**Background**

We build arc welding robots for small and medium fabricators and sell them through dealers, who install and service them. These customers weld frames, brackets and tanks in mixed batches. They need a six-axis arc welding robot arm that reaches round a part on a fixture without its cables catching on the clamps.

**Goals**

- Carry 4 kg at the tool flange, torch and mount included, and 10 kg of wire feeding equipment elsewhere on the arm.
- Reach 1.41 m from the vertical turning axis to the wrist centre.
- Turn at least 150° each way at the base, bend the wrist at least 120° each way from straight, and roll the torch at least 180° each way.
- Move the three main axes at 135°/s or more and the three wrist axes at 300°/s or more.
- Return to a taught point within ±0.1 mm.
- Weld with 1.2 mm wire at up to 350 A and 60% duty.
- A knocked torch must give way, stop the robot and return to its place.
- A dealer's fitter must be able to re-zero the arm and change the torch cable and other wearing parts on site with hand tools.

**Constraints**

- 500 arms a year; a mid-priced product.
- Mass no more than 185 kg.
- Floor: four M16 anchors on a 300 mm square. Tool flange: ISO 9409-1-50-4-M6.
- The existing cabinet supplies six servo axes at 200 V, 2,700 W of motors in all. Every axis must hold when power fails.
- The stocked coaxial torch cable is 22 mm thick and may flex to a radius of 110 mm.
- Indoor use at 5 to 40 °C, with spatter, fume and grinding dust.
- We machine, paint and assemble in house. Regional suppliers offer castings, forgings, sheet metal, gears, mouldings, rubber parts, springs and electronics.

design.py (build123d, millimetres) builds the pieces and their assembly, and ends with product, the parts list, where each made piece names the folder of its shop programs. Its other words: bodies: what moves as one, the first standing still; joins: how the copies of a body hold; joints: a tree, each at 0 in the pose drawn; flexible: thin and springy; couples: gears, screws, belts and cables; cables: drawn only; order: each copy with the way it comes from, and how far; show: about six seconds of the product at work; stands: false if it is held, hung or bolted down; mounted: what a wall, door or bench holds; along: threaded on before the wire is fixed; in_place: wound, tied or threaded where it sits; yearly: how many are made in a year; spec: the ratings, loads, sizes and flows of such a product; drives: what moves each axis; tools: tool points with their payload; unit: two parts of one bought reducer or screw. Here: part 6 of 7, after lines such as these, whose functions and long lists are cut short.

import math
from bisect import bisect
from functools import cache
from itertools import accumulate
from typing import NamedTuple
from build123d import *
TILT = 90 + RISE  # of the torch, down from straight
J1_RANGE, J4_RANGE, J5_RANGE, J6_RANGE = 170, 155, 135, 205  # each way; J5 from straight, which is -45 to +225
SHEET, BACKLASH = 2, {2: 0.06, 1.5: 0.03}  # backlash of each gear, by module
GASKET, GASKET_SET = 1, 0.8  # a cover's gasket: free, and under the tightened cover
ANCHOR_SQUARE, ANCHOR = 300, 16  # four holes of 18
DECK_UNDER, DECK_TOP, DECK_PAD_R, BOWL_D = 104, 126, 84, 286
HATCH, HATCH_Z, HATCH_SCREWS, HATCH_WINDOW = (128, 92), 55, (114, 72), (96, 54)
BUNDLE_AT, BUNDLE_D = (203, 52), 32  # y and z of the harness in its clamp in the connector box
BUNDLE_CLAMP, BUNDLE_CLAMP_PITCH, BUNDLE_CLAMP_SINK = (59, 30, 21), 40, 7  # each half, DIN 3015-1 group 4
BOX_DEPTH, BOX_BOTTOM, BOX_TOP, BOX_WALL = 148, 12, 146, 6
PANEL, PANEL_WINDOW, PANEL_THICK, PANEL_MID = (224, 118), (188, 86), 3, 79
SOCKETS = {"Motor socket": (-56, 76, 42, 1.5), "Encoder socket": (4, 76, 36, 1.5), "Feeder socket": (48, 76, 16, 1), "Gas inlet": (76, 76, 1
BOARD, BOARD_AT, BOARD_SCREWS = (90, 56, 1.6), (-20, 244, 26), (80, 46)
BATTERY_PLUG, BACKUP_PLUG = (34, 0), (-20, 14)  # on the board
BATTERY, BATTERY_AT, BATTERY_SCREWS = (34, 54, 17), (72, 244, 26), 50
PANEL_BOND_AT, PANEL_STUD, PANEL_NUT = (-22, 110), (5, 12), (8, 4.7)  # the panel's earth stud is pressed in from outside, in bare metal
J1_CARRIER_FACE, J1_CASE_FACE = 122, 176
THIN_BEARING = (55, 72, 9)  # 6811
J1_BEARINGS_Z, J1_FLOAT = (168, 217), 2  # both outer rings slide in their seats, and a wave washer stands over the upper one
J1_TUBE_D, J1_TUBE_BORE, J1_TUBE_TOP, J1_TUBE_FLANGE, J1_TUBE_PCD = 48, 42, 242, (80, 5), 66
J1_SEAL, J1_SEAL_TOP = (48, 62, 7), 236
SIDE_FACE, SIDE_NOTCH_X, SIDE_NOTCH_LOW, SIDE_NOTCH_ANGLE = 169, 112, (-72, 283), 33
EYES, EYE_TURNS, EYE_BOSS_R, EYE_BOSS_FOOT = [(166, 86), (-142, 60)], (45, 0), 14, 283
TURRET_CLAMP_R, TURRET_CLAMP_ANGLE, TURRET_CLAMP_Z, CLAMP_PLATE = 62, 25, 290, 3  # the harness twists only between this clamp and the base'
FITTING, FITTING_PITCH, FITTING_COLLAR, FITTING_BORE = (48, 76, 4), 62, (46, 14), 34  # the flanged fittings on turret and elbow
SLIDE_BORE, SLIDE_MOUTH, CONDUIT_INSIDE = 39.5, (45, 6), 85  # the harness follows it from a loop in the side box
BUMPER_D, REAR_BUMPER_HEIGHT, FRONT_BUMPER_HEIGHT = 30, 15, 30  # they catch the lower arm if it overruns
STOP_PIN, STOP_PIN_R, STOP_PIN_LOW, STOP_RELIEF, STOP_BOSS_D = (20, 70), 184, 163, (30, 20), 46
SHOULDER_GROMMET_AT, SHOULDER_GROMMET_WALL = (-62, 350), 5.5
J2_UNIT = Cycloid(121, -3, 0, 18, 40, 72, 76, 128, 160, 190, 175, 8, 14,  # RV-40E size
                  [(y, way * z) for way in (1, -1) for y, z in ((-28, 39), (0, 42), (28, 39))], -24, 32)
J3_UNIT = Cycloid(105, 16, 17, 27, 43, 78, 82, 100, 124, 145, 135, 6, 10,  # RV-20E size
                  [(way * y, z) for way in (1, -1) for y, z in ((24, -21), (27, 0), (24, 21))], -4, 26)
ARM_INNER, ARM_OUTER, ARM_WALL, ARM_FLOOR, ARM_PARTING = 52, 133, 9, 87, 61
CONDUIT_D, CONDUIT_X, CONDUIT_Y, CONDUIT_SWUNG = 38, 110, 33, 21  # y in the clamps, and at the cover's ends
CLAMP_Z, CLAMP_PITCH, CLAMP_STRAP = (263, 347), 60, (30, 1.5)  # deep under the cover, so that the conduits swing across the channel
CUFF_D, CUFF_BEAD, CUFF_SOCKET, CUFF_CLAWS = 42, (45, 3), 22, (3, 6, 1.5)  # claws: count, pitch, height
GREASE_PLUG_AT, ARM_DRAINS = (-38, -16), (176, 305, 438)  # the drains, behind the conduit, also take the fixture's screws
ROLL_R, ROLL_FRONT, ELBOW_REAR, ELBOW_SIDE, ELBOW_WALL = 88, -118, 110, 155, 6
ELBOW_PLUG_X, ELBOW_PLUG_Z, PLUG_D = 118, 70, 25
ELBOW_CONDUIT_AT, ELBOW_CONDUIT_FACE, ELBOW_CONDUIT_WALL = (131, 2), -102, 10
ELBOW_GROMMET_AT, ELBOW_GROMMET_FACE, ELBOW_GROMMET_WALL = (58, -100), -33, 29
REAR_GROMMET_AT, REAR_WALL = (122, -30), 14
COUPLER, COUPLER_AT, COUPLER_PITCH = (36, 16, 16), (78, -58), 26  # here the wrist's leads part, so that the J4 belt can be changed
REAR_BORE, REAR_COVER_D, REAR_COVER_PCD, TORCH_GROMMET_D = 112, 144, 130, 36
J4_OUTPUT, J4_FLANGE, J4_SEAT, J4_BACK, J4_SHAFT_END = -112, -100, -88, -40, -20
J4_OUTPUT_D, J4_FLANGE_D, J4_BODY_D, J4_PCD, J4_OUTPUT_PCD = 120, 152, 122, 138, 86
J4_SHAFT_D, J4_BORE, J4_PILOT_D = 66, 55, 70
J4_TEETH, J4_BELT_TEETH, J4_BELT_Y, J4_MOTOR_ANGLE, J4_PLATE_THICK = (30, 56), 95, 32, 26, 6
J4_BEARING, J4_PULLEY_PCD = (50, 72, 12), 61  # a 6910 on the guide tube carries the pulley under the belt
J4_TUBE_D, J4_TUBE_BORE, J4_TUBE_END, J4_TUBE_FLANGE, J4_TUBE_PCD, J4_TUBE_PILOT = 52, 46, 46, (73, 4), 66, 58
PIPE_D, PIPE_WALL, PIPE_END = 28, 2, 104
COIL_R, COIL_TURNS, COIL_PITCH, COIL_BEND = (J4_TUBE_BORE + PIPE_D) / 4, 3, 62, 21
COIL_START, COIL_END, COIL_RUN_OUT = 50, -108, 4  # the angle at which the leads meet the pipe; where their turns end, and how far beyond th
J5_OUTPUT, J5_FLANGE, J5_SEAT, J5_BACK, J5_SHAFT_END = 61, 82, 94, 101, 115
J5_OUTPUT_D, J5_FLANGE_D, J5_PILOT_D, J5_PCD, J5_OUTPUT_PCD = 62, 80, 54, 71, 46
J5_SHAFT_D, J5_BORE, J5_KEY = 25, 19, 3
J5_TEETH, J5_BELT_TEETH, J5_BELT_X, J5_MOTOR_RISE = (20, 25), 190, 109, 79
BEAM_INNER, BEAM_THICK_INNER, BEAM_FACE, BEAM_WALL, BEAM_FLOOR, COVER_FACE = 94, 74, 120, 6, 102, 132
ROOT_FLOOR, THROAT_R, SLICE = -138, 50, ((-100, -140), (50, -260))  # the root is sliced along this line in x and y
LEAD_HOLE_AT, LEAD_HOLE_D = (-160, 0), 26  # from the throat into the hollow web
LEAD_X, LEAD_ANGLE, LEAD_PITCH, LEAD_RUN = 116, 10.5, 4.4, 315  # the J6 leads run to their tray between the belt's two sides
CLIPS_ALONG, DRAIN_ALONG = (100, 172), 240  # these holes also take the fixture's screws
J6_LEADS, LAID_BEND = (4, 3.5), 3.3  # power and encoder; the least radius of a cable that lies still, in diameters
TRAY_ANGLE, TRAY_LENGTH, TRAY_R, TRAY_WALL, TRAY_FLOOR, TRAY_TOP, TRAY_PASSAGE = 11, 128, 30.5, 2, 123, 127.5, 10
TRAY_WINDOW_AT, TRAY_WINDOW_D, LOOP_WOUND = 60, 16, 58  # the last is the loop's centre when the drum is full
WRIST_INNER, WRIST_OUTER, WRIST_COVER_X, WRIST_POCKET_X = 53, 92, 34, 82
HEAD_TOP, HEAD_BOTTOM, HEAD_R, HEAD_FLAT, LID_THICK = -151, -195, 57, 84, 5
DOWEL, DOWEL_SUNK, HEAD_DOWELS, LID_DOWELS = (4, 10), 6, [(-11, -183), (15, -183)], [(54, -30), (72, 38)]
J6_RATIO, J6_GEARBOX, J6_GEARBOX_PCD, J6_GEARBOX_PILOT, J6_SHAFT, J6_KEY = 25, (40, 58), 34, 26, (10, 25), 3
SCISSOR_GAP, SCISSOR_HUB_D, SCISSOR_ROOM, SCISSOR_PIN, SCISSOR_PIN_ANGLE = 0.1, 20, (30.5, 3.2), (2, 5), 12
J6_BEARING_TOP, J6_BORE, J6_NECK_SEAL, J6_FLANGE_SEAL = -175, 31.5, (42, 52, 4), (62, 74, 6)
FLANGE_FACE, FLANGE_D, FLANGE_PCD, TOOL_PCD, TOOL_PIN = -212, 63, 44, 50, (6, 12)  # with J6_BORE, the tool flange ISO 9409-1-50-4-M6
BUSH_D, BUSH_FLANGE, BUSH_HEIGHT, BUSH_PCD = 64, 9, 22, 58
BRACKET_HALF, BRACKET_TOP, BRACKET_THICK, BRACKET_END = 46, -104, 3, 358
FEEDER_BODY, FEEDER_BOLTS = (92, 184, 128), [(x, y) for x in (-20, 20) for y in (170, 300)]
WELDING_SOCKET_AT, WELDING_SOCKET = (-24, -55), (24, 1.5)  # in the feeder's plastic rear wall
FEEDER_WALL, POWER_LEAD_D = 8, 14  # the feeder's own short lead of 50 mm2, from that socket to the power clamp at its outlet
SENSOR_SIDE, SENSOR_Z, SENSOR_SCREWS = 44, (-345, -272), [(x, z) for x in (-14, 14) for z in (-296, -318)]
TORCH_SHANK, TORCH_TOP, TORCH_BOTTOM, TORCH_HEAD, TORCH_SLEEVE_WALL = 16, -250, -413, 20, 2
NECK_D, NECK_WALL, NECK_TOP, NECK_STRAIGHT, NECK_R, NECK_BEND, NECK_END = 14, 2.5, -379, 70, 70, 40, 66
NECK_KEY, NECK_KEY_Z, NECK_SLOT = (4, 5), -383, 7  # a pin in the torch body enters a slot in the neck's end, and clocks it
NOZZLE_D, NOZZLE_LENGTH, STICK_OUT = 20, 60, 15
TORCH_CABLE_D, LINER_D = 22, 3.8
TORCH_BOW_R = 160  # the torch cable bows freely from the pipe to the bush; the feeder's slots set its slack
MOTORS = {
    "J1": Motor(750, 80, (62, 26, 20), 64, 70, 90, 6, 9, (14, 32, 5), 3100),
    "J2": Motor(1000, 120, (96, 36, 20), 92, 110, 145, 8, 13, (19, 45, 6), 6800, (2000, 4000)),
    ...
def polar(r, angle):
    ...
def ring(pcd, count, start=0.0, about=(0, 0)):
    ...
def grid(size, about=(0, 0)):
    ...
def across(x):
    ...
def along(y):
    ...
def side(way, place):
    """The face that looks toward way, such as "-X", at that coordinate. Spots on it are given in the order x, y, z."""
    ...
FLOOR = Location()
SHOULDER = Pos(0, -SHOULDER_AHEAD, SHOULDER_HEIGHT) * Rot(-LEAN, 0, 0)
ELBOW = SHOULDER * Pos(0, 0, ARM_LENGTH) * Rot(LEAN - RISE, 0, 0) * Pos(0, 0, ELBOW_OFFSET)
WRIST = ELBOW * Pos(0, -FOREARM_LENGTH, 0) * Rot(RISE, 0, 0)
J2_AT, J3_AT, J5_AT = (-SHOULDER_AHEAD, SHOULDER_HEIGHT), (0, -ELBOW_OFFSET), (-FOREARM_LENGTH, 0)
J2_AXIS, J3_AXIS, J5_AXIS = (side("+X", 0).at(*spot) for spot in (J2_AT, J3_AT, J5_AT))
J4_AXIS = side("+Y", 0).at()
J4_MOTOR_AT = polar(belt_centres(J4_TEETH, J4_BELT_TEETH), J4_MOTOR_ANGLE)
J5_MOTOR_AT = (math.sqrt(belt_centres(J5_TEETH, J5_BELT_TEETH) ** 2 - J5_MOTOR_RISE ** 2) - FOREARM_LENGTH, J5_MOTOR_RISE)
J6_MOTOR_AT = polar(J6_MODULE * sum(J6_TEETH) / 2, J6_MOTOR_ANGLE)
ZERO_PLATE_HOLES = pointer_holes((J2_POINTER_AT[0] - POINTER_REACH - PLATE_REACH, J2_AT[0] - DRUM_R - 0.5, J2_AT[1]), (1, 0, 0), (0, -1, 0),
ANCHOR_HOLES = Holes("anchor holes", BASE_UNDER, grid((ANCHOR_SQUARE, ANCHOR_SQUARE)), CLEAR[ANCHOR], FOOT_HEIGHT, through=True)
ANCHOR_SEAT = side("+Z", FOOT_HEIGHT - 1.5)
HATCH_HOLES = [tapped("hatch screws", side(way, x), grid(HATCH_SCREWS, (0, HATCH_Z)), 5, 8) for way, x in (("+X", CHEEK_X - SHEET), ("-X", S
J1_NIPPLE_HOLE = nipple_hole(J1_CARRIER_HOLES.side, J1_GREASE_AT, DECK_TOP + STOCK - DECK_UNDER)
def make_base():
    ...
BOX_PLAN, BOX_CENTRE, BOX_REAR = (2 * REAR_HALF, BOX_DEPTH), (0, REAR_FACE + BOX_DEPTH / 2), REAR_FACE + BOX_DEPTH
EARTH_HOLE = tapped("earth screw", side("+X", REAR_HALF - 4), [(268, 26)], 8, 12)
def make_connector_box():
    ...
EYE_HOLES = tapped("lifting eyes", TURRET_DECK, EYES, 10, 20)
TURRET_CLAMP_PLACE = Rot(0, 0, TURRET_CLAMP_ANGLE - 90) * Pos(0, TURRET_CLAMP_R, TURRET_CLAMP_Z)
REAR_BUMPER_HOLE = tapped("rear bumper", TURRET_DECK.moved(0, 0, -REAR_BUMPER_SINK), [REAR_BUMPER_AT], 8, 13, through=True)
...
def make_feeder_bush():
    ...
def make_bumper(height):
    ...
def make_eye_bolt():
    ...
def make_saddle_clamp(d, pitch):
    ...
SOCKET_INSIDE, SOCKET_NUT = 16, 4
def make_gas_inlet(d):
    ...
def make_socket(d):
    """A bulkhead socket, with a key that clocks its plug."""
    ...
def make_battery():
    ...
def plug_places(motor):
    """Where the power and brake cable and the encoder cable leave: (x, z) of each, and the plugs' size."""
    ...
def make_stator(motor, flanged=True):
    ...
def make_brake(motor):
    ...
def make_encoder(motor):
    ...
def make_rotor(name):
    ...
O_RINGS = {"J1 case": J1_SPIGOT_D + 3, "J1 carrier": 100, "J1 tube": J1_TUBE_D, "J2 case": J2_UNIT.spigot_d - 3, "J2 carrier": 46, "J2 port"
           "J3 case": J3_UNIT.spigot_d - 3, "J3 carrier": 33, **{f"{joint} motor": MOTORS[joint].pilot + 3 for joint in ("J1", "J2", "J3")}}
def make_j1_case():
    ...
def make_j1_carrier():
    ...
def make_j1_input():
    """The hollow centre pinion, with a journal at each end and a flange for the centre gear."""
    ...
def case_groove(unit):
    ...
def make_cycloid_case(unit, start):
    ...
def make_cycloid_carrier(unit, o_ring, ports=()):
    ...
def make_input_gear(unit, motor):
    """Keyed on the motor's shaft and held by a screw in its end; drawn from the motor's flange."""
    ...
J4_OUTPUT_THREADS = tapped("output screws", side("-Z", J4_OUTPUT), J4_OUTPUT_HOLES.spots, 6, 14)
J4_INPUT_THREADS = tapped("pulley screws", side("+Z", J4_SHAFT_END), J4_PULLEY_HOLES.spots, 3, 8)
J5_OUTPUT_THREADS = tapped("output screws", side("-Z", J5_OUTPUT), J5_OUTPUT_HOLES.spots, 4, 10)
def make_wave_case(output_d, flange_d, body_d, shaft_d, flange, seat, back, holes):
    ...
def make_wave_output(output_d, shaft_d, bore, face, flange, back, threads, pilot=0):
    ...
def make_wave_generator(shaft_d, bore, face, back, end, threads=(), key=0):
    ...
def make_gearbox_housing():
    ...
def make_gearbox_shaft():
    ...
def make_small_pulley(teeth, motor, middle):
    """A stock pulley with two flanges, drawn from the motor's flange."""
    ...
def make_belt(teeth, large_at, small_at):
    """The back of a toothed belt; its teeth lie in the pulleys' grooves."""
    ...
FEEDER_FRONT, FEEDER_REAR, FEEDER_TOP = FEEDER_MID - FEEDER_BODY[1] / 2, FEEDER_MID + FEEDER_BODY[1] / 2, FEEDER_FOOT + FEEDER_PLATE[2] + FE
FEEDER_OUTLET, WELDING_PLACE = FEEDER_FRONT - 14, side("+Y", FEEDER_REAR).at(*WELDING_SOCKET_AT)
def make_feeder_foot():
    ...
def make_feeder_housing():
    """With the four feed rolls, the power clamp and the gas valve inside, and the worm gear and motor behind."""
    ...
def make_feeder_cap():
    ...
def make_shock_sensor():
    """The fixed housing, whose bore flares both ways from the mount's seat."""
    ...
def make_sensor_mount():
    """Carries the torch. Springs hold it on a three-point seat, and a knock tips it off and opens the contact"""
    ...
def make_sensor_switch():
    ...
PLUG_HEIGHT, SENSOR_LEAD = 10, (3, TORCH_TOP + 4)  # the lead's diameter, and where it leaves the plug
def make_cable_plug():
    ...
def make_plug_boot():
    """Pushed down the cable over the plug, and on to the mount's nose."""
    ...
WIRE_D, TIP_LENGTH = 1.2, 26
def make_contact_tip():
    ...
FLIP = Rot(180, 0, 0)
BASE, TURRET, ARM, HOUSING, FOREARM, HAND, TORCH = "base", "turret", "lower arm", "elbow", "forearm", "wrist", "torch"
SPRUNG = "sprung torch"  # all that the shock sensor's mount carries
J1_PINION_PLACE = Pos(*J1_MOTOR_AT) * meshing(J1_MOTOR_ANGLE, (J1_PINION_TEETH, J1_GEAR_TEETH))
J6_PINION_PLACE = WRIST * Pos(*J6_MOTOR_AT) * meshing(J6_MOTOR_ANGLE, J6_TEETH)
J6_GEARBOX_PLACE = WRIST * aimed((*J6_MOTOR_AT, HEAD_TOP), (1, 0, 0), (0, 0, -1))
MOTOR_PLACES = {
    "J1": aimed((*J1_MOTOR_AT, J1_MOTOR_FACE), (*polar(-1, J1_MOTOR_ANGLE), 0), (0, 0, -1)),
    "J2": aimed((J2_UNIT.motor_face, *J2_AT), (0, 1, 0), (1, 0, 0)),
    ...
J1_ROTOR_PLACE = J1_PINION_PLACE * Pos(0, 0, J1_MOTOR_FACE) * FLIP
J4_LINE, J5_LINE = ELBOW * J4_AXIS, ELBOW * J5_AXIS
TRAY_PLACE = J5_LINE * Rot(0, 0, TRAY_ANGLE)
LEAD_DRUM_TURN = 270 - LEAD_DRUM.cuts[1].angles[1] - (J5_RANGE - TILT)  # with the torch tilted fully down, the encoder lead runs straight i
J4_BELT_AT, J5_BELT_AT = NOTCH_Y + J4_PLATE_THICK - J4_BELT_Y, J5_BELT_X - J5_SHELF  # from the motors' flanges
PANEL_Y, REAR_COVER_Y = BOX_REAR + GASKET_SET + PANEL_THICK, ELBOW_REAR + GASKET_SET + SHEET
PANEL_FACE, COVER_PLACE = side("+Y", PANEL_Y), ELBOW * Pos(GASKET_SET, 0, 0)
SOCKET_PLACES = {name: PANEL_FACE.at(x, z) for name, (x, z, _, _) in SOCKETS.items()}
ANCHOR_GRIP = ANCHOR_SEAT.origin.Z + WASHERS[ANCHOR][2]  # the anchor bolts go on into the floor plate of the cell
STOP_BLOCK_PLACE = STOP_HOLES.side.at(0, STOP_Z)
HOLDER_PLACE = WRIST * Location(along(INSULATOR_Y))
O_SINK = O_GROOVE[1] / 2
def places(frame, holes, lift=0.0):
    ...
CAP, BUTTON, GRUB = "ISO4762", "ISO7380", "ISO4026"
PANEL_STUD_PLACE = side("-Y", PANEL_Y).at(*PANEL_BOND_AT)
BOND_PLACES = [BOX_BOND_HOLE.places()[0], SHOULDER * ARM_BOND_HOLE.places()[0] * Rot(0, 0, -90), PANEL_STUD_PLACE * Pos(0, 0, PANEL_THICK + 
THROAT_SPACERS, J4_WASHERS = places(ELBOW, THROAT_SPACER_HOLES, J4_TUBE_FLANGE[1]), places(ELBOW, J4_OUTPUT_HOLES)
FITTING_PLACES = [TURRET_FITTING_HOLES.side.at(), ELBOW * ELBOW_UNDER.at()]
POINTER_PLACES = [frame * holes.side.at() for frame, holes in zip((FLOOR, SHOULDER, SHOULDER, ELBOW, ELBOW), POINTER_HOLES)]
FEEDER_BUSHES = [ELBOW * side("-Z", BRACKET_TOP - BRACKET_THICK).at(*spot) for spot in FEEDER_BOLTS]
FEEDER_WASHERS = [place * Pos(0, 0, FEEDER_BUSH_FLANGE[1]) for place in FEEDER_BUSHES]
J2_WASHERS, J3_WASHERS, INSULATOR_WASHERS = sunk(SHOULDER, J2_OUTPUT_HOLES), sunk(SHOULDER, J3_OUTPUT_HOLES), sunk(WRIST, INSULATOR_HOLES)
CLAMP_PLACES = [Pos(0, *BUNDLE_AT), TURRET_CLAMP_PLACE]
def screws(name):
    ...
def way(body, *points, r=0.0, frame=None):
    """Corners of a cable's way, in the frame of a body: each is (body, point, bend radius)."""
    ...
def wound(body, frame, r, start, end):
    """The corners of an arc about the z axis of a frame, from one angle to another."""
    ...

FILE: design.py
def strand(trunk, out, angle):
    """The way of one cable of a bundle, which keeps its place round the trunk through every bend."""
    legs = [(b[1] - a[1]).normalized() for a, b in zip(trunk, trunk[1:])]
    offset, found = Vector(0, 0, out).rotate(Axis((0, 0, 0), legs[0]), angle + BUNDLE_TURN), []
    for (body, point, r), before, after in zip(trunk, legs[:1] + legs, legs + legs[-1:]):
        mitre, inward = before + after, (after - before).normalized() if (after - before).length > 0.001 else Vector()
        found.append((body, point + offset - before * (offset.dot(mitre) / before.dot(mitre)), r - offset.dot((after - before * before.dot(after)).normalized()) if inward.length else r))
        offset = offset - mitre * (2 * offset.dot(after) / mitre.dot(mitre))
    return found


def cable(d, corners, finish="black rubber"):
    """A cable along straight runs and arcs. Where the body changes, the arc before the change takes the joint's motion."""
    legs = [(b[1] - a[1]).normalized() for a, b in zip(corners, corners[1:])]
    through = [(corners[0][0], corners[0][1], legs[0])]
    for (body, point, r), following, before, after in zip(corners[1:], corners[2:], legs, legs[1:]):
        half, r = math.radians(before.get_angle(after)) / 2, max(r, LAID_BEND * d)
        reach = r * math.tan(half)
        if reach < 1:
            through.append((body, point, (before + after).normalized()))
            continue
        middle = [(body, point + (after - before).normalized() * (r / math.cos(half) - r), (before + after).normalized())]
        through += [(body, point - before * reach, before), *middle * (half > 0.6 and body == following[0]), (following[0], point + after * reach, after)]
    through.append((corners[-1][0], corners[-1][1], legs[-1]))
    through = through[:1] + [b for a, b in zip(through, through[1:]) if (b[1] - a[1]).length > 0.001]
    return {"d": d, "finish": finish, "through": [[body, [round(v, 2) for v in point], [round(v, 4) for v in heading]] for body, point, heading in through]}


BUNDLE_R, LOOP_R, CONDUIT_R = 47, 32, 125  # bend radii
CORE, RING, BUNDLE_TURN = 4.6, 10.6, 90  # the three thick cables lie in the bundle's core, the others in a ring round them
CONDUIT_END, COLLAR_END = FITTING[2] + 2, FITTING[2] + FITTING_COLLAR[1]
LOWER_CONDUIT = way(TURRET, (0, 0, 154), r=170, frame=FITTING_PLACES[0]) + way(ARM, (CONDUIT_X, CONDUIT_SWUNG, 158), (CONDUIT_X, CONDUIT_Y, CLAMP_Z[0] - CUFF_END - 14), r=CONDUIT_R)
UPPER_CONDUIT = (way(ARM, (CONDUIT_X, CONDUIT_Y, CLAMP_Z[1] + CUFF_END + 14), (CONDUIT_X, CONDUIT_SWUNG, 452), (ELBOW_CONDUIT_AT[0], 10, 524), (*ELBOW_CONDUIT_AT, 580), r=CONDUIT_R)
                 + way(HOUSING, (0, 0, COLLAR_END), frame=FITTING_PLACES[1]))
# From the clamp in the connector box, in a loop under the deck, up through J1 to the turret's clamp, in a loop in the side box, through both conduits, to the elbow's rear wall
TO_TURRET = (way(BASE, (0, BUNDLE_AT[0] + 40, BUNDLE_AT[1]), (0, 76, BUNDLE_AT[1]), (-102, 46, 52), (-102, -88, 42), (0, -100, 42), (0, 0, 42), r=BUNDLE_R)
             + way(BASE, (0, 0, DECK_UNDER)) + way(TURRET, (0, 0, J1_TUBE_TOP)) + way(TURRET, (0, 0, TURRET_CLAMP_Z), r=LOOP_R))
TO_ARM = (TO_TURRET + way(TURRET, (*polar(150, TURRET_CLAMP_ANGLE), TURRET_CLAMP_Z), (134, 86, 212), r=LOOP_R)
          + way(TURRET, (0, 0, -110), r=LOOP_R, frame=FITTING_PLACES[0]) + LOWER_CONDUIT)
TO_ELBOW = TO_ARM + UPPER_CONDUIT + way(HOUSING, (0, 0, -ELBOW_CONDUIT_WALL), frame=FITTING_PLACES[1])
TRUNK = (TO_ELBOW + way(HOUSING, (*ELBOW_CONDUIT_AT, REAR_GROMMET_AT[1]), (REAR_GROMMET_AT[0], 72, REAR_GROMMET_AT[1]), r=BUNDLE_R)
         + way(HOUSING, (REAR_GROMMET_AT[0], ELBOW_REAR + 25, REAR_GROMMET_AT[1])))


def from_socket(socket, pin, run=24):
    x, z = (a + b for a, b in zip(SOCKETS[socket], pin))
    inside = PANEL_Y - SOCKET_INSIDE
    return way(BASE, (x, inside, z), (x, inside - run, z))


def harness(d, socket, pin, slot, part, end, finish="black rubber"):
    """A cable from its place in a socket, along a part of the trunk, to its end."""
    return cable(d, from_socket(socket, pin) + strand(TRUNK, *slot)[:len(part)] + end, finish)


def leaving(slot, part, share):
    """Where a cable turns out of the trunk, on the straight that follows that part."""
    (body, start, _), (_, end, _) = strand(TRUNK, *slot)[len(part) - 1:len(part) + 1]
    return [(body, start + (end - start) * share, 0)]


def to_plug(name, k, body, run):
    """The last straight run into a motor's plug."""
    x, z = plug_places(MOTORS[name])[0][k]
    return way(body, (x + run, 0, z), (x, 0, z), frame=MOTOR_PLACES[name])


def to_lug(body, place, run=16):
    return way(body, (0, -LUG_REACH - run, 2.3), (0, -LUG_REACH, 2.3), frame=place)


COUPLER_PINS = grid((6, 6), (COUPLER_Y, COUPLER_AT[1]))


def to_coupler(k, slot):
    end = COUPLER_AT[0] + COUPLER[0] / 2
    return leaving(slot, TO_ELBOW, 0.45) + way(HOUSING, (end + 15 + 5 * (k in (1, 2)), *COUPLER_PINS[k]), (end, *COUPLER_PINS[k]))


def slack_coil(angle):
    """A lead's turns round the pipe, which end at that angle. J4 draws them in to the pipe one way, and lets them out to the tube's wall the other."""
    count, end = 6 * COIL_TURNS - 1, COIL_END + COIL_PITCH * angle / 360
    step = (360 * COIL_TURNS + angle - COIL_START) / count
    turns = [(polar(COIL_R / math.cos(math.radians(step / 2)), angle - k * step), end + COIL_PITCH * k * step / 360) for k in range(count, 0, -1)]
    corners = [(x, y, z) for (x, z), y in (*turns, (polar(COIL_R, angle), end - COIL_RUN_OUT))]
    return way(HOUSING, *corners[:count // 2], r=COIL_BEND) + way(FOREARM, *corners[count // 2:], r=COIL_BEND)


def through_j4(k, angle):
    """From the coupler through the J4 tube, coiled round the torch cable's pipe, and behind the throat's cover into the hollow web of the forearm."""
    (x, z), (y, low), start = polar(COIL_R, angle), COUPLER_PINS[k], COUPLER_AT[0] - COUPLER[0] / 2
    web = THROAT_R + 20
    return (way(HOUSING, (start, y, low), (start - 15 - (COUPLER_AT[1] + 3 - low), y, low), r=COIL_BEND) + slack_coil(angle)
            + way(FOREARM, (x, LEAD_HOLE_AT[0], z), (web, LEAD_HOLE_AT[0], z), (web, -190, z), (72 + z / 2, -250, z)))


def rolling_loop(k):
    """From the tray's window round its groove, round the loop, on to the drum, and along the drum's groove into the tube.
    As the torch tilts up, the drum winds the lead on, and the loop rolls toward it by half that length."""
    r, groove, plane = WOUND_R[k], LEAD_DRUM.cuts[k], TRAY_PLACE * Pos(0, 0, TRAY_FLOOR + J6_LEADS[0] / 2)
    turn, centre = r - TRAY_TURN[1], plane * Rot(0, 0, LEAD_DRUM_TURN) * Pos(*groove.centre)
    loop = LOOP_WOUND + r * math.radians(J5_RANGE + TILT) / 2
    return (way(FOREARM, (TRAY_WINDOW_AT - 2, TRAY_TURN[1] - turn), frame=plane) + wound(FOREARM, plane * Pos(*TRAY_TURN), turn, 270, 90)
            + wound(FOREARM, plane * Pos(loop, 0), r, 90, -90) + wound(FOREARM, plane, r, 270, groove.angles[1] + LEAD_DRUM_TURN)
            + wound(HAND, centre, groove.r, *groove.angles[::-1]) + way(HAND, (groove.r, groove.r), (groove.r, groove.r, -2 * groove.r), frame=centre))


def through_j5(k):
    """Along the beam and up into the tray, round its loop, through the J5 guide tube, and down the wrist to the J6 motor."""
    shift, run, (out, up) = (k - 0.5) * LEAD_PITCH, 14, plug_places(MOTORS["J6"])[0][k]
    x, z = J6_MOTOR_AT[0] + out, HEAD_TOP + J6_GEARBOX[1] - up
    beam = J5_AXIS * Rot(0, 0, LEAD_ANGLE) * Pos(0, shift)
    return (way(FOREARM, (LEAD_RUN + 26, -12, 76), (LEAD_RUN, 0, LEAD_X), (TRAY_WINDOW_AT + 7, 0, LEAD_X), frame=ELBOW * beam)
            + rolling_loop(k) + way(HAND, (WRIST_COVER_X + 9, shift, 0), (WRIST_COVER_X + 10, shift + 2, -50 - 6 * (1 - k)), (x + run, 20, z))
            + to_plug("J6", k, HAND, run))

def torch_bow():
    """The torch cable climbs out of its pipe, and comes over and down into the cable bush."""
    foot, crown = ELBOW * side("+X", 0).at(THROAT_COVER_FACE, TORCH_BOW_R), WRIST * side("+X", 0).at(TORCH_BOW_R, HEAD_TOP + BUSH_HEIGHT)
    span = (foot.inverse() * crown).position
    climb = math.degrees(math.asin(2 * TORCH_BOW_R / span.length) - math.atan(span.Y / span.X))
    return wound(FOREARM, foot, TORCH_BOW_R, 270, 270 - climb) + wound(FOREARM, crown, TORCH_BOW_R, 180 - TILT - climb, 180)


def to_feeder(x, y, z):
    return way(HOUSING, (x, y, z), (FEEDER_BODY[0] / 2, y, z))


def to_j3(k, slot):
    y, z = ELBOW_GROMMET_AT[0] + 8 * k - 3, ELBOW_GROMMET_AT[1]
    return leaving(slot, TO_ELBOW, 0.7) + way(HOUSING, (60, y, -56), (19, y, z), (-64 - 22 * k, y, z), (-78 - 25 * k, 96, -150)) + to_plug("J3", k, HOUSING, 32 + 15 * k)


def to_j1(k, slot):
    """Out of the bundle behind the turret's clamp, and round it to the J1 motor."""
    return (leaving(slot, TO_TURRET, 0.82) + way(TURRET, (104 - 8 * k, -20, 298), (22, -26 + 8 * k, 305))
            + way(TURRET, (6, 16, 306), (2, 18, 330))[:2 * k] + to_plug("J1", k, TURRET, 14)[1 - k:])


def to_j2(k, slot):
    y, z = SHOULDER_GROMMET_AT[0], SHOULDER_GROMMET_AT[1] + 8 * k - 3
    return (leaving(slot, TO_TURRET, 0.86) + way(TURRET, (106, -36 - 8 * k, 280), (-2 + 8 * k, y, 280), (-2 + 8 * k, y, z), (-119 - 31 * k, y, z), (-119 - 31 * k, -50, 390))
            + to_plug("J2", k, TURRET, 36 + 18 * k))


def from_board(spot, rise):
    return way(BASE, (*spot, BOARD[2]), (*spot, rise), frame=Pos(*BOARD_AT))


SIGNAL, EARTH = "dark grey rubber", "green plastic"
J1_SLOTS, J2_SLOTS, J3_SLOTS = [(CORE, 325), (RING, 70)], [(CORE, 205), (RING, 96)], [(CORE, 85), (RING, 122)]
EARTH_SLOT, WRIST_SLOTS = (RING, 215), [(RING, angle) for angle in (45, 20, 355, 330)]
NECK_CORNER = NECK_R * math.tan(math.radians(NECK_BEND / 2))
CABLES = [
    # Power and brake, then encoder, of J1 to J6
    harness(7, "Motor socket", (-10, 8), J1_SLOTS[0], TO_TURRET, to_j1(0, J1_SLOTS[0])),
    harness(4, "Encoder socket", (-7, 6), J1_SLOTS[1], TO_TURRET, to_j1(1, J1_SLOTS[1]), SIGNAL),
    harness(8, "Motor socket", (-10, -6), J2_SLOTS[0], TO_TURRET, to_j2(0, J2_SLOTS[0])),
    harness(4, "Encoder socket", (-7, -5), J2_SLOTS[1], TO_TURRET, to_j2(1, J2_SLOTS[1]), SIGNAL),
    harness(7, "Motor socket", (0, 11), J3_SLOTS[0], TO_ELBOW, to_j3(0, J3_SLOTS[0])),
    harness(4, "Encoder socket", (0, 9), J3_SLOTS[1], TO_ELBOW, to_j3(1, J3_SLOTS[1]), SIGNAL),
    harness(5, "Motor socket", (0, -11), (RING, 152), TRUNK, to_plug("J4", 0, HOUSING, 8)),
    harness(4, "Encoder socket", (0, -9), (RING, 182), TRUNK, to_plug("J4", 1, HOUSING, 36), SIGNAL),
    harness(4, "Motor socket", (10, 6), WRIST_SLOTS[0], TO_ELBOW, to_coupler(0, WRIST_SLOTS[0])),
    harness(3.5, "Encoder socket", (7, 6), WRIST_SLOTS[1], TO_ELBOW, to_coupler(3, WRIST_SLOTS[1]), SIGNAL),
    harness(4, "Motor socket", (10, -6), WRIST_SLOTS[2], TO_ELBOW, to_coupler(1, WRIST_SLOTS[2])),
    harness(3.5, "Encoder socket", (7, -5), WRIST_SLOTS[3], TO_ELBOW, to_coupler(2, WRIST_SLOTS[3]), SIGNAL),
    cable(4, through_j4(0, -27) + way(FOREARM, (76, -290, 40)) + to_plug("J5", 0, FOREARM, 36)),
    cable(3.5, through_j4(3, -9) + way(FOREARM, (66, -280, 40)) + to_plug("J5", 1, FOREARM, 26), SIGNAL),
    cable(J6_LEADS[0], through_j4(1, 9) + through_j5(0)),
    cable(J6_LEADS[1], through_j4(2, 27) + through_j5(1), SIGNAL),
    # Gas and the feeder's control
    harness(6, "Gas inlet", (0, 0), (RING, 255), TRUNK, to_feeder(136, 222, -54), "black plastic"),
    harness(6, "Feeder socket", (0, 0), (RING, 295), TRUNK, to_feeder(120, 178, -58)),
    # Earth leads of the base, the lower arm and the rear panel, which carry no motor
    cable(3, from_socket("Motor socket", (0, -3), 50) + to_lug(BASE, BOND_PLACES[0]), EARTH),
    harness(3, "Motor socket", (0, 3), EARTH_SLOT, TO_ARM, leaving(EARTH_SLOT, TO_ARM, 0.43) + way(ARM, (0, -48, 23), frame=BOND_PLACES[1]) + to_lug(ARM, BOND_PLACES[1], 34), EARTH),
    cable(3, from_socket("Motor socket", (6, 13)) + way(BASE, (0, -LUG_REACH - 16, 36), frame=BOND_PLACES[2]) + to_lug(BASE, BOND_PLACES[2]), EARTH),
    # Encoder back-up
    cable(3, way(BASE, (-BATTERY[0] / 2, -18, 11), (-34, -18, 11), frame=Pos(*BATTERY_AT)) + from_board(BATTERY_PLUG, 14)[::-1], "red plastic"),
    cable(4, from_board(BACKUP_PLUG, 22) + way(BASE, (0, 12, -SOCKET_INSIDE - 20), (0, 12, -SOCKET_INSIDE), frame=SOCKET_PLACES["Encoder socket"]), SIGNAL),
    # The spiral conduits at shoulder and elbow
    cable(CONDUIT_D, way(TURRET, (0, 0, -CONDUIT_INSIDE), frame=FITTING_PLACES[0]) + LOWER_CONDUIT + way(ARM, (CONDUIT_X, CONDUIT_Y, CLAMP_Z[0] - CUFF_FLOOR)), "black plastic"),
    cable(CONDUIT_D, way(ARM, (CONDUIT_X, CONDUIT_Y, CLAMP_Z[1] + CUFF_FLOOR)) + UPPER_CONDUIT + way(HOUSING, (0, 0, CONDUIT_END), frame=FITTING_PLACES[1]), "black plastic"),
    # The feeder's power lead
    cable(POWER_LEAD_D, way(HOUSING, (0, 0, -SOCKET_INSIDE), (0, 0, -SOCKET_INSIDE - 24), frame=ELBOW * WELDING_PLACE)
          + way(HOUSING, (0, FEEDER_FRONT + FEEDER_WALL + 24, 0), (0, FEEDER_FRONT + FEEDER_WALL, 0))),
    # The coaxial torch cable, the sensor's lead, the liner that takes the wire on to the contact tip, and the wire
    cable(TORCH_CABLE_D, way(HOUSING, (0, FEEDER_OUTLET, 0), (0, ELBOW_REAR, 0)) + way(FOREARM, (0, J4_TUBE_FOOT, 0)) + torch_bow()
          + way(HAND, (0, 0, HEAD_TOP)) + way(SPRUNG, (0, 0, TORCH_TOP + PLUG_HEIGHT))),
    cable(SENSOR_LEAD[0], way(SPRUNG, (0, -9.5, SENSOR_LEAD[1]), (0, -29, SENSOR_LEAD[1])) + way(TORCH, (0, -29, SENSOR_Z[1] - 6))),
    cable(LINER_D, way(SPRUNG, (0, 0, TORCH_TOP + PLUG_HEIGHT), (0, 0, NECK_TOP - NECK_STRAIGHT - NECK_CORNER), r=NECK_R)
          + way(SPRUNG, (0, 0, HOLDER_END - 6), frame=WRIST * TORCH_TIP), "steel"),
    cable(WIRE_D, way(SPRUNG, (0, 0, HOLDER_END - 6), (0, 0, NOZZLE_END + STICK_OUT), frame=WRIST * TORCH_TIP), "copper"),
]


def passing(place, hole):
    """Where the cables pass a hole at that place: (x, y, d) of each. The torch cable has play, as it turns and slides."""
    plane, found = Plane(place), []
    for lead in CABLES:
        points = [plane.to_local_coords(Vector(point)) for _, point, _ in lead["through"]]
        for spot in (a + (b - a) * ((a.Z + 1) / (a.Z - b.Z)) for a, b in zip(points, points[1:]) if (a.Z + 1) * (b.Z + 1) < 0):
            if math.hypot(spot.X, spot.Y) < hole / 2:
                found.append((round(spot.X, 2), round(spot.Y, 2), lead["d"] + (lead["d"] == TORCH_CABLE_D)))
    return found


def grommet_at(place, hole, wall, pipe=0, **more):
    return place * make_grommet(hole, wall, passing(place, hole) + [(0, 0, pipe)] * bool(pipe), **more)


def insert_at(place, hole, wall):
    return place * make_wall_insert(hole, wall, passing(place, hole))


INSERT_PLACES = [place * J4_AXIS for place in CLAMP_PLACES]
CUFF_PLACES = [SHOULDER * side(way, z).at(CONDUIT_X, CONDUIT_Y) for way, z in zip(("-Z", "+Z"), CLAMP_Z)]
CLIP_PLACES = [J5_LINE * Rot(0, 0, LEAD_ANGLE) * Pos(r, 0, BEAM_FLOOR) for r in CLIPS_ALONG]
NIPPLE_PLACES = [*J2_NIPPLE_HOLE.places(), *places(ELBOW, J3_NIPPLE_HOLE)]
J3_BUMPER_PLACES = [SHOULDER * holes.side.at() for holes in J3_BUMPER_HOLES]
TORCH_DOWELS = places(WRIST, ADAPTER_DOWEL_HOLES, -DOWEL_SUNK), places(HOLDER_PLACE, HOLDER_DOWEL_HOLES, -DOWEL_SUNK) + places(HOLDER_PLACE, SENSOR_DOWEL_HOLES, -DOWEL_SUNK)

if __name__ == "__main__":
    hatch, zero_pointer, feeder_bush = make_base_hatch(), make_zero_pointer(), make_feeder_bush()
    assembly = Compound(children=[
        FLOOR * make_base(),  # Base-1
        *[holes.side.at(0, HATCH_Z) * hatch for holes in HATCH_HOLES],  # Base hatch
        *[ANCHOR_SEAT.at(*spot) * make_washer(ANCHOR) for spot in ANCHOR_HOLES.spots],  # Anchor washer
        *[Pos(*spot, ANCHOR_GRIP) * make_screw(CAP, ANCHOR, ANCHOR_GRIP) for spot in ANCHOR_HOLES.spots],  # Anchor bolt
        STOP_BLOCK_PLACE * make_stop_block(),  # Stop block-1
        *[place * Rot(turn, 0, 0) * make_clamp_half() for place in CLAMP_PLACES for turn in (0, 180)],  # Harness clamp
        INSERT_PLACES[0] * make_clamp_insert(passing(INSERT_PLACES[0], BUNDLE_D)),  # Harness clamp insert-1
        INSERT_PLACES[1] * make_clamp_insert(passing(INSERT_PLACES[1], BUNDLE_D)),  # Turret clamp insert-1
        TURRET_CLAMP_PLACE * Pos(0, 0, -BUNDLE_CLAMP[2]) * make_clamp_plate(),  # Clamp nut plate-1
        *[place * make_ring_lug() for place in BOND_PLACES],  # Earth lug
        *[place * make_grease_nipple() for place in NIPPLE_PLACES],  # Grease nipple
        J1_NIPPLE_HOLE.places()[0] * make_angled_nipple(),  # J1 grease nipple-1
        FLOOR * make_connector_box(),  # Connector box-1
        Pos(0, 0, BOX_TOP) * make_box_gasket(),  # Box gasket-1
        Pos(0, 0, BOX_TOP + GASKET_SET) * make_box_lid(),  # Box lid-1
        Location(along(BOX_REAR + GASKET)) * make_panel_gasket(),  # Panel gasket-1
        Location(along(PANEL_Y)) * make_rear_panel(),  # Rear panel-1
        PANEL_STUD_PLACE * make_stud(*PANEL_STUD),  # Panel stud-1
        PANEL_STUD_PLACE * Pos(0, 0, PANEL_THICK) * make_washer(5),  # Panel stud washer-1
        BOND_PLACES[2] * Pos(0, 0, LUG_THICK) * make_nut(PANEL_STUD[0], *PANEL_NUT),  # Panel stud nut-1
        EARTH_HOLE.places()[0] * make_washer(8),  # Earth washer-1
        Pos(*BOARD_AT) * make_battery_board(),  # Battery board-1
        Pos(*BATTERY_AT) * make_battery(),  # Battery-1
        SOCKET_PLACES["Motor socket"] * make_socket(SOCKETS["Motor socket"][2]),  # Motor socket-1
        SOCKET_PLACES["Motor socket"] * Pos(0, 0, -PANEL_THICK - SOCKET_NUT) * make_nut(SOCKETS["Motor socket"][2], SOCKETS["Motor socket"][2] + 6, SOCKET_NUT),  # Motor socket nut-1
        SOCKET_PLACES["Encoder socket"] * make_socket(SOCKETS["Encoder socket"][2]),  # Encoder socket-1
        SOCKET_PLACES["Encoder socket"] * Pos(0, 0, -PANEL_THICK - SOCKET_NUT) * make_nut(SOCKETS["Encoder socket"][2], SOCKETS["Encoder socket"][2] + 6, SOCKET_NUT),  # Encoder socket nut-1
        SOCKET_PLACES["Feeder socket"] * make_socket(SOCKETS["Feeder socket"][2]),  # Feeder socket-1
        SOCKET_PLACES["Feeder socket"] * Pos(0, 0, -PANEL_THICK - SOCKET_NUT) * make_nut(SOCKETS["Feeder socket"][2], SOCKETS["Feeder socket"][2] + 6, SOCKET_NUT),  # Feeder socket nut-1
        SOCKET_PLACES["Gas inlet"] * make_gas_inlet(SOCKETS["Gas inlet"][2]),  # Gas inlet-1
        SOCKET_PLACES["Gas inlet"] * Pos(0, 0, -PANEL_THICK - SOCKET_NUT) * make_nut(SOCKETS["Gas inlet"][2], SOCKETS["Gas inlet"][2] + 6, SOCKET_NUT),  # Gas inlet nut-1
        FLOOR * make_j1_carrier(),  # J1 carrier-1
        FLOOR * make_j1_case(),  # J1 case-1
        FLOOR * make_j1_input(),  # J1 centre pinion-1
        FLOOR * make_j1_centre_gear(),  # J1 centre gear-1
        *[Pos(0, 0, z) * make_inner_ring(*THIN_BEARING) for z in J1_BEARINGS_Z],  # J1 bearing inner
        *[Pos(0, 0, z) * make_outer_ring(*THIN_BEARING) for z in J1_BEARINGS_Z],  # J1 bearing outer
        Pos(0, 0, J1_SEAT_TOP - J1_FLOAT) * make_wave_washer(),  # J1 wave washer-1
        Pos(0, 0, J1_CASE_FACE - O_SINK) * make_o_ring(O_RINGS["J1 case"]),  # J1 case O-ring-1
        Pos(0, 0, J1_CARRIER_FACE + O_SINK) * make_o_ring(O_RINGS["J1 carrier"]),  # J1 carrier O-ring-1
        Pos(0, 0, DECK_UNDER + O_SINK) * make_o_ring(O_RINGS["J1 tube"]),  # J1 tube O-ring-1
        FLOOR * make_j1_guide_tube(),  # J1 guide tube-1
        FLOOR * make_j1_liner(),  # J1 liner-1
        Pos(0, 0, J1_SEAL_TOP) * FLIP * make_shaft_seal(*J1_SEAL),  # J1 tube seal-1
        J1_PINION_PLACE * make_j1_pinion(),  # J1 pinion-1
        MOTOR_PLACES["J1"] * make_stator(MOTORS["J1"]),  # J1 stator-1
        MOTOR_PLACES["J1"] * make_brake(MOTORS["J1"]),  # J1 brake-1
        MOTOR_PLACES["J1"] * make_encoder(MOTORS["J1"]),  # J1 encoder-1
        J1_ROTOR_PLACE * make_rotor("J1"),  # J1 rotor-1
        MOTOR_PLACES["J1"] * Pos(0, 0, -O_SINK) * make_o_ring(O_RINGS["J1 motor"]),  # J1 motor O-ring-1
        FLOOR * make_turret(),  # Turret-1
        FLOOR * make_turret_hood(),  # Turret hood-1
        Location(across(SIDE_FACE)) * make_turret_plate(),  # Turret plate-1
        *[place * Rot(0, 0, turn) * make_eye_bolt() for place, turn in zip(EYE_HOLES.places(), EYE_TURNS)],  # Lifting eye
        Pos(0, STOP_PIN_R, STOP_PIN_LOW) * make_pin(*STOP_PIN),  # Stop pin-1
        FRONT_BUMPER_HOLE.places()[0] * make_bumper(FRONT_BUMPER_HEIGHT),  # Front bumper-1
        REAR_BUMPER_HOLE.places()[0] * make_bumper(REAR_BUMPER_HEIGHT),  # Rear bumper-1
        *[place * make_bumper(REAR_BUMPER_HEIGHT) for place in J3_BUMPER_PLACES],  # J3 bumper
        *[POINTER_PLACES[k] * zero_pointer for k in (0, 1, 3)],  # Zero pointer
        POINTER_PLACES[2] * make_j3_pointer(),  # J3 pointer-1
        POINTER_PLACES[4] * make_j5_pointer(),  # J5 pointer-1
        ZERO_PLATE_HOLES.side.at() * make_zero_plate(),  # Zero plate-1
        FITTING_PLACES[0] * make_conduit_flange(SLIDE_BORE),  # Conduit guide flange-1
        FITTING_PLACES[0] * make_conduit_guide(),  # Conduit guide-1
        FITTING_PLACES[1] * make_conduit_flange(FITTING_BORE),  # Conduit flange-1
        FITTING_PLACES[1] * make_conduit_collar(),  # Conduit collar-1
        CUFF_PLACES[0] * make_cuff(passing(CUFF_PLACES[0] * Pos(0, 0, CUFF_FLOOR), CONDUIT_D)),  # Lower cuff-1
        CUFF_PLACES[1] * make_cuff(passing(CUFF_PLACES[1] * Pos(0, 0, CUFF_FLOOR), CONDUIT_D)),  # Upper cuff-1
        insert_at(FITTING_PLACES[1], CONDUIT_HOLE, ELBOW_CONDUIT_WALL),  # Elbow insert-1
        grommet_at(LEG_SIDE.at(*SHOULDER_GROMMET_AT), GROMMET_HOLE, SHOULDER_GROMMET_WALL),  # J2 lead grommet-1
        J2_AXIS * make_cycloid_case(J2_UNIT, 0),  # J2 case-1
        SHOULDER * side("+X", 0).at() * make_cycloid_carrier(J2_UNIT, O_RINGS["J2 carrier"], [GREASE_PLUG_AT]),  # J2 carrier-1
        MOTOR_PLACES["J2"] * make_input_gear(J2_UNIT, MOTORS["J2"]),  # J2 input gear-1
        J2_AXIS * Pos(0, 0, J2_UNIT.output - O_SINK) * make_o_ring(O_RINGS["J2 carrier"]),  # J2 carrier O-ring-1
        SHOULDER * side("+X", J2_UNIT.output - O_SINK).at(*GREASE_PLUG_AT) * make_o_ring(O_RINGS["J2 port"]),  # J2 port O-ring-1
        J2_AXIS * Pos(0, 0, case_groove(J2_UNIT)) * make_o_ring(O_RINGS["J2 case"]),  # J2 case O-ring-1
        MOTOR_PLACES["J2"] * make_stator(MOTORS["J2"]),  # J2 stator-1
        MOTOR_PLACES["J2"] * make_brake(MOTORS["J2"]),  # J2 brake-1
        MOTOR_PLACES["J2"] * make_encoder(MOTORS["J2"]),  # J2 encoder-1
        MOTOR_PLACES["J2"] * make_rotor("J2"),  # J2 rotor-1
        MOTOR_PLACES["J2"] * Pos(0, 0, -O_SINK) * make_o_ring(O_RINGS["J2 motor"]),  # J2 motor O-ring-1
        SHOULDER * make_lower_arm(),  # Lower arm-1
        SHOULDER * Location(across(ARM_OUTER)) * make_harness_cover(),  # Harness cover-1
        *[place * make_washer(14) for place in J2_WASHERS],  # J2 output washer
        *[place * make_washer(10) for place in J3_WASHERS],  # J3 output washer

        *[SHOULDER * CLAMP_HOLES.side.at(CONDUIT_Y, z) * make_saddle_clamp(CUFF_D, CLAMP_PITCH) for z in CLAMP_Z],  # Conduit clamp
        ELBOW * J3_AXIS * make_cycloid_case(J3_UNIT, 11.25),  # J3 case-1
        SHOULDER * side("+X", 0).at(*J3_HUB) * make_cycloid_carrier(J3_UNIT, O_RINGS["J3 carrier"]),  # J3 carrier-1
        MOTOR_PLACES["J3"] * make_input_gear(J3_UNIT, MOTORS["J3"]),  # J3 input gear-1
        ELBOW * J3_AXIS * Pos(0, 0, J3_UNIT.output - O_SINK) * make_o_ring(O_RINGS["J3 carrier"]),  # J3 carrier O-ring-1
        ELBOW * J3_AXIS * Pos(0, 0, case_groove(J3_UNIT)) * make_o_ring(O_RINGS["J3 case"]),  # J3 case O-ring-1
        MOTOR_PLACES["J3"] * make_stator(MOTORS["J3"]),  # J3 stator-1
        MOTOR_PLACES["J3"] * make_brake(MOTORS["J3"]),  # J3 brake-1
        MOTOR_PLACES["J3"] * make_encoder(MOTORS["J3"]),  # J3 encoder-1
        MOTOR_PLACES["J3"] * make_rotor("J3"),  # J3 rotor-1
        MOTOR_PLACES["J3"] * Pos(0, 0, -O_SINK) * make_o_ring(O_RINGS["J3 motor"]),  # J3 motor O-ring-1
        ELBOW * make_elbow_housing(),  # Elbow housing-1
        ELBOW * Location(across(ELBOW_SIDE)) * make_elbow_gasket(),  # Elbow gasket-1
        COVER_PLACE * Location(across(ELBOW_SIDE)) * make_elbow_plate(),  # Elbow plate-1
        ELBOW * Location(along(ELBOW_REAR + GASKET)) * make_rear_gasket(),  # Rear gasket-1
        ELBOW * Location(along(REAR_COVER_Y)) * make_rear_cover(),  # Rear cover-1
        ELBOW * Location(along(ELBOW_REAR + SHEET)) * make_lead_guard(),  # Lead guard-1
        ELBOW * ELBOW_BROW_FACE.at() * make_grommet(PLUG_D, ELBOW_WALL),  # Elbow plug-1
        grommet_at(ELBOW * NECK_SIDE.at(*ELBOW_GROMMET_AT), GROMMET_HOLE, ELBOW_GROMMET_WALL),  # J3 lead grommet-1
        grommet_at(ELBOW * ELBOW_BACK.at(*REAR_GROMMET_AT), TORCH_GROMMET_D, REAR_WALL),  # Rear grommet-1
        grommet_at(ELBOW * ELBOW_BACK.at(lift=GASKET_SET + SHEET), TORCH_GROMMET_D, SHEET),  # Torch grommet-1
        ELBOW * make_wrist_socket(),  # Wrist socket-1
        ELBOW * make_wrist_plug(),  # Wrist plug-1
        J4_LINE * make_wave_case(J4_OUTPUT_D, J4_FLANGE_D, J4_BODY_D, J4_SHAFT_D, J4_FLANGE, J4_SEAT, J4_BACK, (J4_CASE_HOLES.spots, 6)),  # J4 circular spline-1
        J4_LINE * make_wave_output(J4_OUTPUT_D, J4_SHAFT_D, J4_BORE, J4_OUTPUT, J4_FLANGE, J4_BACK, J4_OUTPUT_THREADS, J4_PILOT_D),  # J4 flexspline-1
        J4_LINE * make_wave_generator(J4_SHAFT_D, J4_BORE, J4_OUTPUT, J4_BACK, J4_SHAFT_END, [J4_INPUT_THREADS]),  # J4 wave generator-1
        J4_LINE * make_j4_pulley(),  # J4 pulley-1
        J4_LINE * Pos(0, 0, J4_BEARING_AT) * make_inner_ring(*J4_BEARING),  # J4 bearing inner-1
        J4_LINE * Pos(0, 0, J4_BEARING_AT) * make_outer_ring(*J4_BEARING),  # J4 bearing outer-1
        J4_LINE * Pos(0, 0, J4_CIRCLIP_AT) * make_circlip(),  # J4 circlip-1
        J4_LINE * make_j4_guide_tube(),  # J4 guide tube-1
        grommet_at(ELBOW * side("-Y", J4_TUBE_FOOT).at(), J4_TUBE_BORE, 10, PIPE_D, lip=1),  # J4 tube grommet-1
        *[place * make_washer(6) for place in J4_WASHERS],  # J4 output washer
        *[place * make_throat_spacer() for place in THROAT_SPACERS],  # Throat spacer
        J4_LINE * make_throat_cover(),  # Throat cover-1
        J4_LINE * make_cable_pipe(),  # Cable pipe-1
        ELBOW * Location(along(J4_BELT_Y)) * make_belt(J4_TEETH, (0, 0), J4_MOTOR_AT),  # J4 belt-1
        MOTOR_PLACES["J4"] * make_small_pulley(J4_TEETH[0], MOTORS["J4"], J4_BELT_AT),  # J4 motor pulley-1
        MOTOR_PLACES["J4"] * Rot(0, 0, 90) * make_j4_motor_plate(),  # J4 motor plate-1
        MOTOR_PLACES["J4"] * make_stator(MOTORS["J4"]),  # J4 stator-1
        MOTOR_PLACES["J4"] * make_brake(MOTORS["J4"]),  # J4 brake-1
        MOTOR_PLACES["J4"] * make_encoder(MOTORS["J4"]),  # J4 encoder-1
        MOTOR_PLACES["J4"] * make_rotor("J4"),  # J4 rotor-1
        ELBOW * make_feeder_bracket(),  # Feeder bracket-1
        ELBOW * make_cable_saddle(),  # Cable saddle-1
        *[ELBOW * side("-X", BRACKET_HALF - BRACKET_THICK - SHEET).at(*spot) * make_nut(6, 10, 5.2, 1.8) for spot in SADDLE_HOLES],  # Saddle nut
        ELBOW * make_feeder_insulator(),  # Feeder insulator-1
        *[place * feeder_bush for place in FEEDER_BUSHES],  # Feeder bush
        *[place * make_washer(6) for place in FEEDER_WASHERS],  # Feeder washer
        ELBOW * make_feeder_foot(),  # Feeder foot-1
        ELBOW * make_feeder_housing(),  # Feeder housing-1
        ELBOW * make_feeder_cap(),  # Feeder gear cap-1
        ELBOW * WELDING_PLACE * make_socket(WELDING_SOCKET[0]),  # Welding socket-1
        ELBOW * make_forearm(),  # Forearm-1
        ELBOW * Location(across(BEAM_FACE)) * make_forearm_gasket(),  # Forearm gasket-1
        COVER_PLACE * make_forearm_cover(),  # Forearm cover-1
        insert_at(ELBOW * side("-X", THROAT_R + 1).at(*LEAD_HOLE_AT), LEAD_HOLE_D, BEAM_WALL),  # Forearm insert-1
        J5_LINE * make_wave_case(J5_OUTPUT_D, J5_FLANGE_D, J5_PILOT_D, J5_SHAFT_D, J5_FLANGE, J5_SEAT, J5_BACK, (ring(J5_PCD, 8, 15), 3)),  # J5 circular spline-1
        WRIST * side("+X", 0).at() * make_wave_output(J5_OUTPUT_D, J5_SHAFT_D, J5_BORE, J5_OUTPUT, J5_FLANGE, J5_BACK, J5_OUTPUT_THREADS),  # J5 flexspline-1
        J5_LINE * make_wave_generator(J5_SHAFT_D, J5_BORE, J5_OUTPUT, J5_BACK, J5_SHAFT_END, key=J5_KEY),  # J5 wave generator-1
        J5_LINE * make_j5_pulley(),  # J5 pulley-1
        J5_LINE * make_j5_pulley_flange(),  # J5 pulley flange-1
        WRIST * side("+X", 0).at() * make_j5_guide_tube(),  # J5 guide tube-1
        TRAY_PLACE * Rot(0, 0, LEAD_DRUM_TURN) * make_lead_drum(),  # Lead drum-1
        TRAY_PLACE * make_lead_tray(),  # Lead tray-1
        *[place * make_lead_clip() for place in CLIP_PLACES],  # Lead clip
        ELBOW * Location(across(J5_BELT_X)) * make_belt(J5_TEETH, J5_AT, J5_MOTOR_AT),  # J5 belt-1
        MOTOR_PLACES["J5"] * make_small_pulley(J5_TEETH[0], MOTORS["J5"], J5_BELT_AT),  # J5 motor pulley-1
        MOTOR_PLACES["J5"] * make_j5_motor_plate(),  # J5 motor plate-1
        MOTOR_PLACES["J5"] * make_stator(MOTORS["J5"]),  # J5 stator-1
        MOTOR_PLACES["J5"] * make_brake(MOTORS["J5"]),  # J5 brake-1
        MOTOR_PLACES["J5"] * make_encoder(MOTORS["J5"]),  # J5 encoder-1
        MOTOR_PLACES["J5"] * make_rotor("J5"),  # J5 rotor-1
        WRIST * make_wrist_body(),  # Wrist body-1
        WRIST * make_wrist_cover(),  # Wrist cover-1
        WRIST * make_cable_guide(),  # Cable guide-1
        WRIST * make_guide_grommet(),  # Guide grommet-1
        WRIST * make_j6_housing(),  # J6 housing-1
        WRIST * Pos(0, 0, HOUSING_TOP) * make_j6_gasket(),  # J6 gasket-1
        *[place * make_pin(*DOWEL) for place in places(WRIST, LID_DOWEL_HOLES, -DOWEL_SUNK)],  # Lid dowel
        WRIST * make_j6_lid(),  # J6 lid-1
        WRIST * make_j6_spindle(),  # J6 spindle-1
        *[WRIST * Pos(0, 0, J6_BEARING_FOOT + k * THIN_BEARING[2]) * make_inner_ring(*THIN_BEARING) for k in range(2)],  # J6 bearing inner
        *[WRIST * Pos(0, 0, J6_BEARING_FOOT + k * THIN_BEARING[2]) * make_outer_ring(*THIN_BEARING) for k in range(2)],  # J6 bearing outer
        WRIST * make_j6_retainer(),  # J6 retainer-1
        WRIST * Pos(0, 0, RETAINER_FOOT) * make_shaft_seal(*J6_FLANGE_SEAL),  # J6 flange seal-1
        WRIST * Pos(0, 0, HEAD_TOP - LID_THICK + J6_NECK_SEAL[2]) * FLIP * make_shaft_seal(*J6_NECK_SEAL),  # J6 neck seal-1
        WRIST * make_cable_bush(),  # Cable bush-1
        J6_PINION_PLACE * make_j6_pinion(),  # J6 pinion-1
        J6_PINION_PLACE * make_j6_scissor_gear(),  # J6 scissor gear-1
        J6_PINION_PLACE * Pos(0, 0, SCISSOR_FLOOR + SCISSOR_ROOM[1] / 2) * make_scissor_spring(),  # Scissor spring-1
        *[J6_PINION_PLACE * holes.places(-SCISSOR_PIN[1] / 2)[0] * make_spring_pin(*SCISSOR_PIN) for holes in SCISSOR_HOLES],  # Scissor pin
        J6_GEARBOX_PLACE * make_gearbox_housing(),  # J6 gearbox-1
        J6_PINION_PLACE * Pos(0, 0, HEAD_TOP) * FLIP * make_gearbox_shaft(),  # J6 planet carrier-1
        MOTOR_PLACES["J6"] * make_stator(MOTORS["J6"], flanged=False),  # J6 stator-1
        MOTOR_PLACES["J6"] * make_brake(MOTORS["J6"]),  # J6 brake-1
        MOTOR_PLACES["J6"] * make_encoder(MOTORS["J6"]),  # J6 encoder-1
        MOTOR_PLACES["J6"] * make_rotor("J6"),  # J6 rotor-1
        WRIST * make_tool_flange(),  # Tool flange-1
        *[place * make_pin(*DOWEL) for place in places(WRIST, HEAD_DOWEL_HOLES, -DOWEL_SUNK)],  # Head dowel
        WRIST * ADAPTER_PIN_HOLE.places(-DOWEL_SUNK)[0] * make_diamond_pin(*TOOL_PIN),  # Tool dowel-1
        *[place * make_pin(*DOWEL) for place in TORCH_DOWELS[0]],  # Adapter dowel
        *[place * make_pin(*DOWEL) for place in TORCH_DOWELS[1][:-1]],  # Holder dowel
        TORCH_DOWELS[1][-1] * make_diamond_pin(*DOWEL),  # Holder diamond pin-1
        WRIST * make_torch_adapter(),  # Torch adapter-1
        WRIST * make_torch_insulator(),  # Torch insulator-1
        *[place * make_washer(6) for place in INSULATOR_WASHERS + places(WRIST, HOLDER_HOLES)],  # Insulator washer
        HOLDER_PLACE * make_sensor_holder(),  # Sensor holder-1
        WRIST * make_shock_sensor(),  # Shock sensor-1
        WRIST * make_sensor_mount(),  # Sensor mount-1
        WRIST * make_sensor_switch(),  # Sensor switch-1
        WRIST * make_torch_body(),  # Torch body-1
        WRIST * make_torch_bush(),  # Torch bush-1
        WRIST * make_torch_sleeve(),  # Torch sleeve-1
        WRIST * make_torch_shell(),  # Torch shell-1
        WRIST * NECK_KEY_HOLE.places(-NECK_KEY[1] - 0.3)[0] * make_pin(*NECK_KEY),  # Neck key-1
        WRIST * Pos(0, 0, TORCH_TOP) * make_cable_plug(),  # Torch cable plug-1
        WRIST * make_plug_boot(),  # Plug boot-1
        WRIST * make_neck_nut(),  # Neck nut-1
        WRIST * make_neck_ferrule(),  # Neck ferrule-1
        WRIST * make_neck_washer(),  # Neck washer-1
        WRIST * Pos(0, 0, TORCH_BOTTOM + NECK_O_SEAT[1] / 2) * make_o_ring(NECK_D, NECK_O_CORD),  # Neck O-ring-1
        WRIST * make_torch_neck(),  # Torch neck-1
        WRIST * make_neck_jacket(),  # Neck jacket-1
        WRIST * TORCH_TIP * make_tip_holder(),  # Tip holder-1
        WRIST * TORCH_TIP * make_nozzle_sleeve(),  # Nozzle sleeve-1
        WRIST * TORCH_TIP * Pos(0, 0, HOLDER_END) * make_contact_tip(),  # Contact tip-1
        WRIST * TORCH_TIP * make_gas_nozzle(),  # Gas nozzle-1
        *screws("J1 carrier screw"),  # J1 carrier screw
        *screws("J1 tube screw"),  # J1 tube screw
        *screws("Harness clamp screw"),  # Harness clamp screw
        *screws("Hatch screw"),  # Hatch screw
        *screws("Box screw"),  # Box screw
        *screws("Stop block screw"),  # Stop block screw
        *screws("Lid screw"),  # Lid screw
        *screws("Panel screw"),  # Panel screw
        *screws("Board screw"),  # Board screw
        *screws("Battery screw"),  # Battery screw
        *screws("Earth screw"),  # Earth screw
        *screws("Box bonding screw"),  # Box bonding screw
        *screws("J1 case screw"),  # J1 case screw
        *screws("J1 gear screw"),  # J1 gear screw
        *screws("J1 pinion screw"),  # J1 pinion screw
        *screws("J1 motor screw"),  # J1 motor screw
        *screws("J1 grease plug"),  # J1 grease plug
        *screws("Turret fitting screw"),  # Turret fitting screw
        *screws("Hood screw"),  # Hood screw
        *screws("Turret plate screw"),  # Turret plate screw
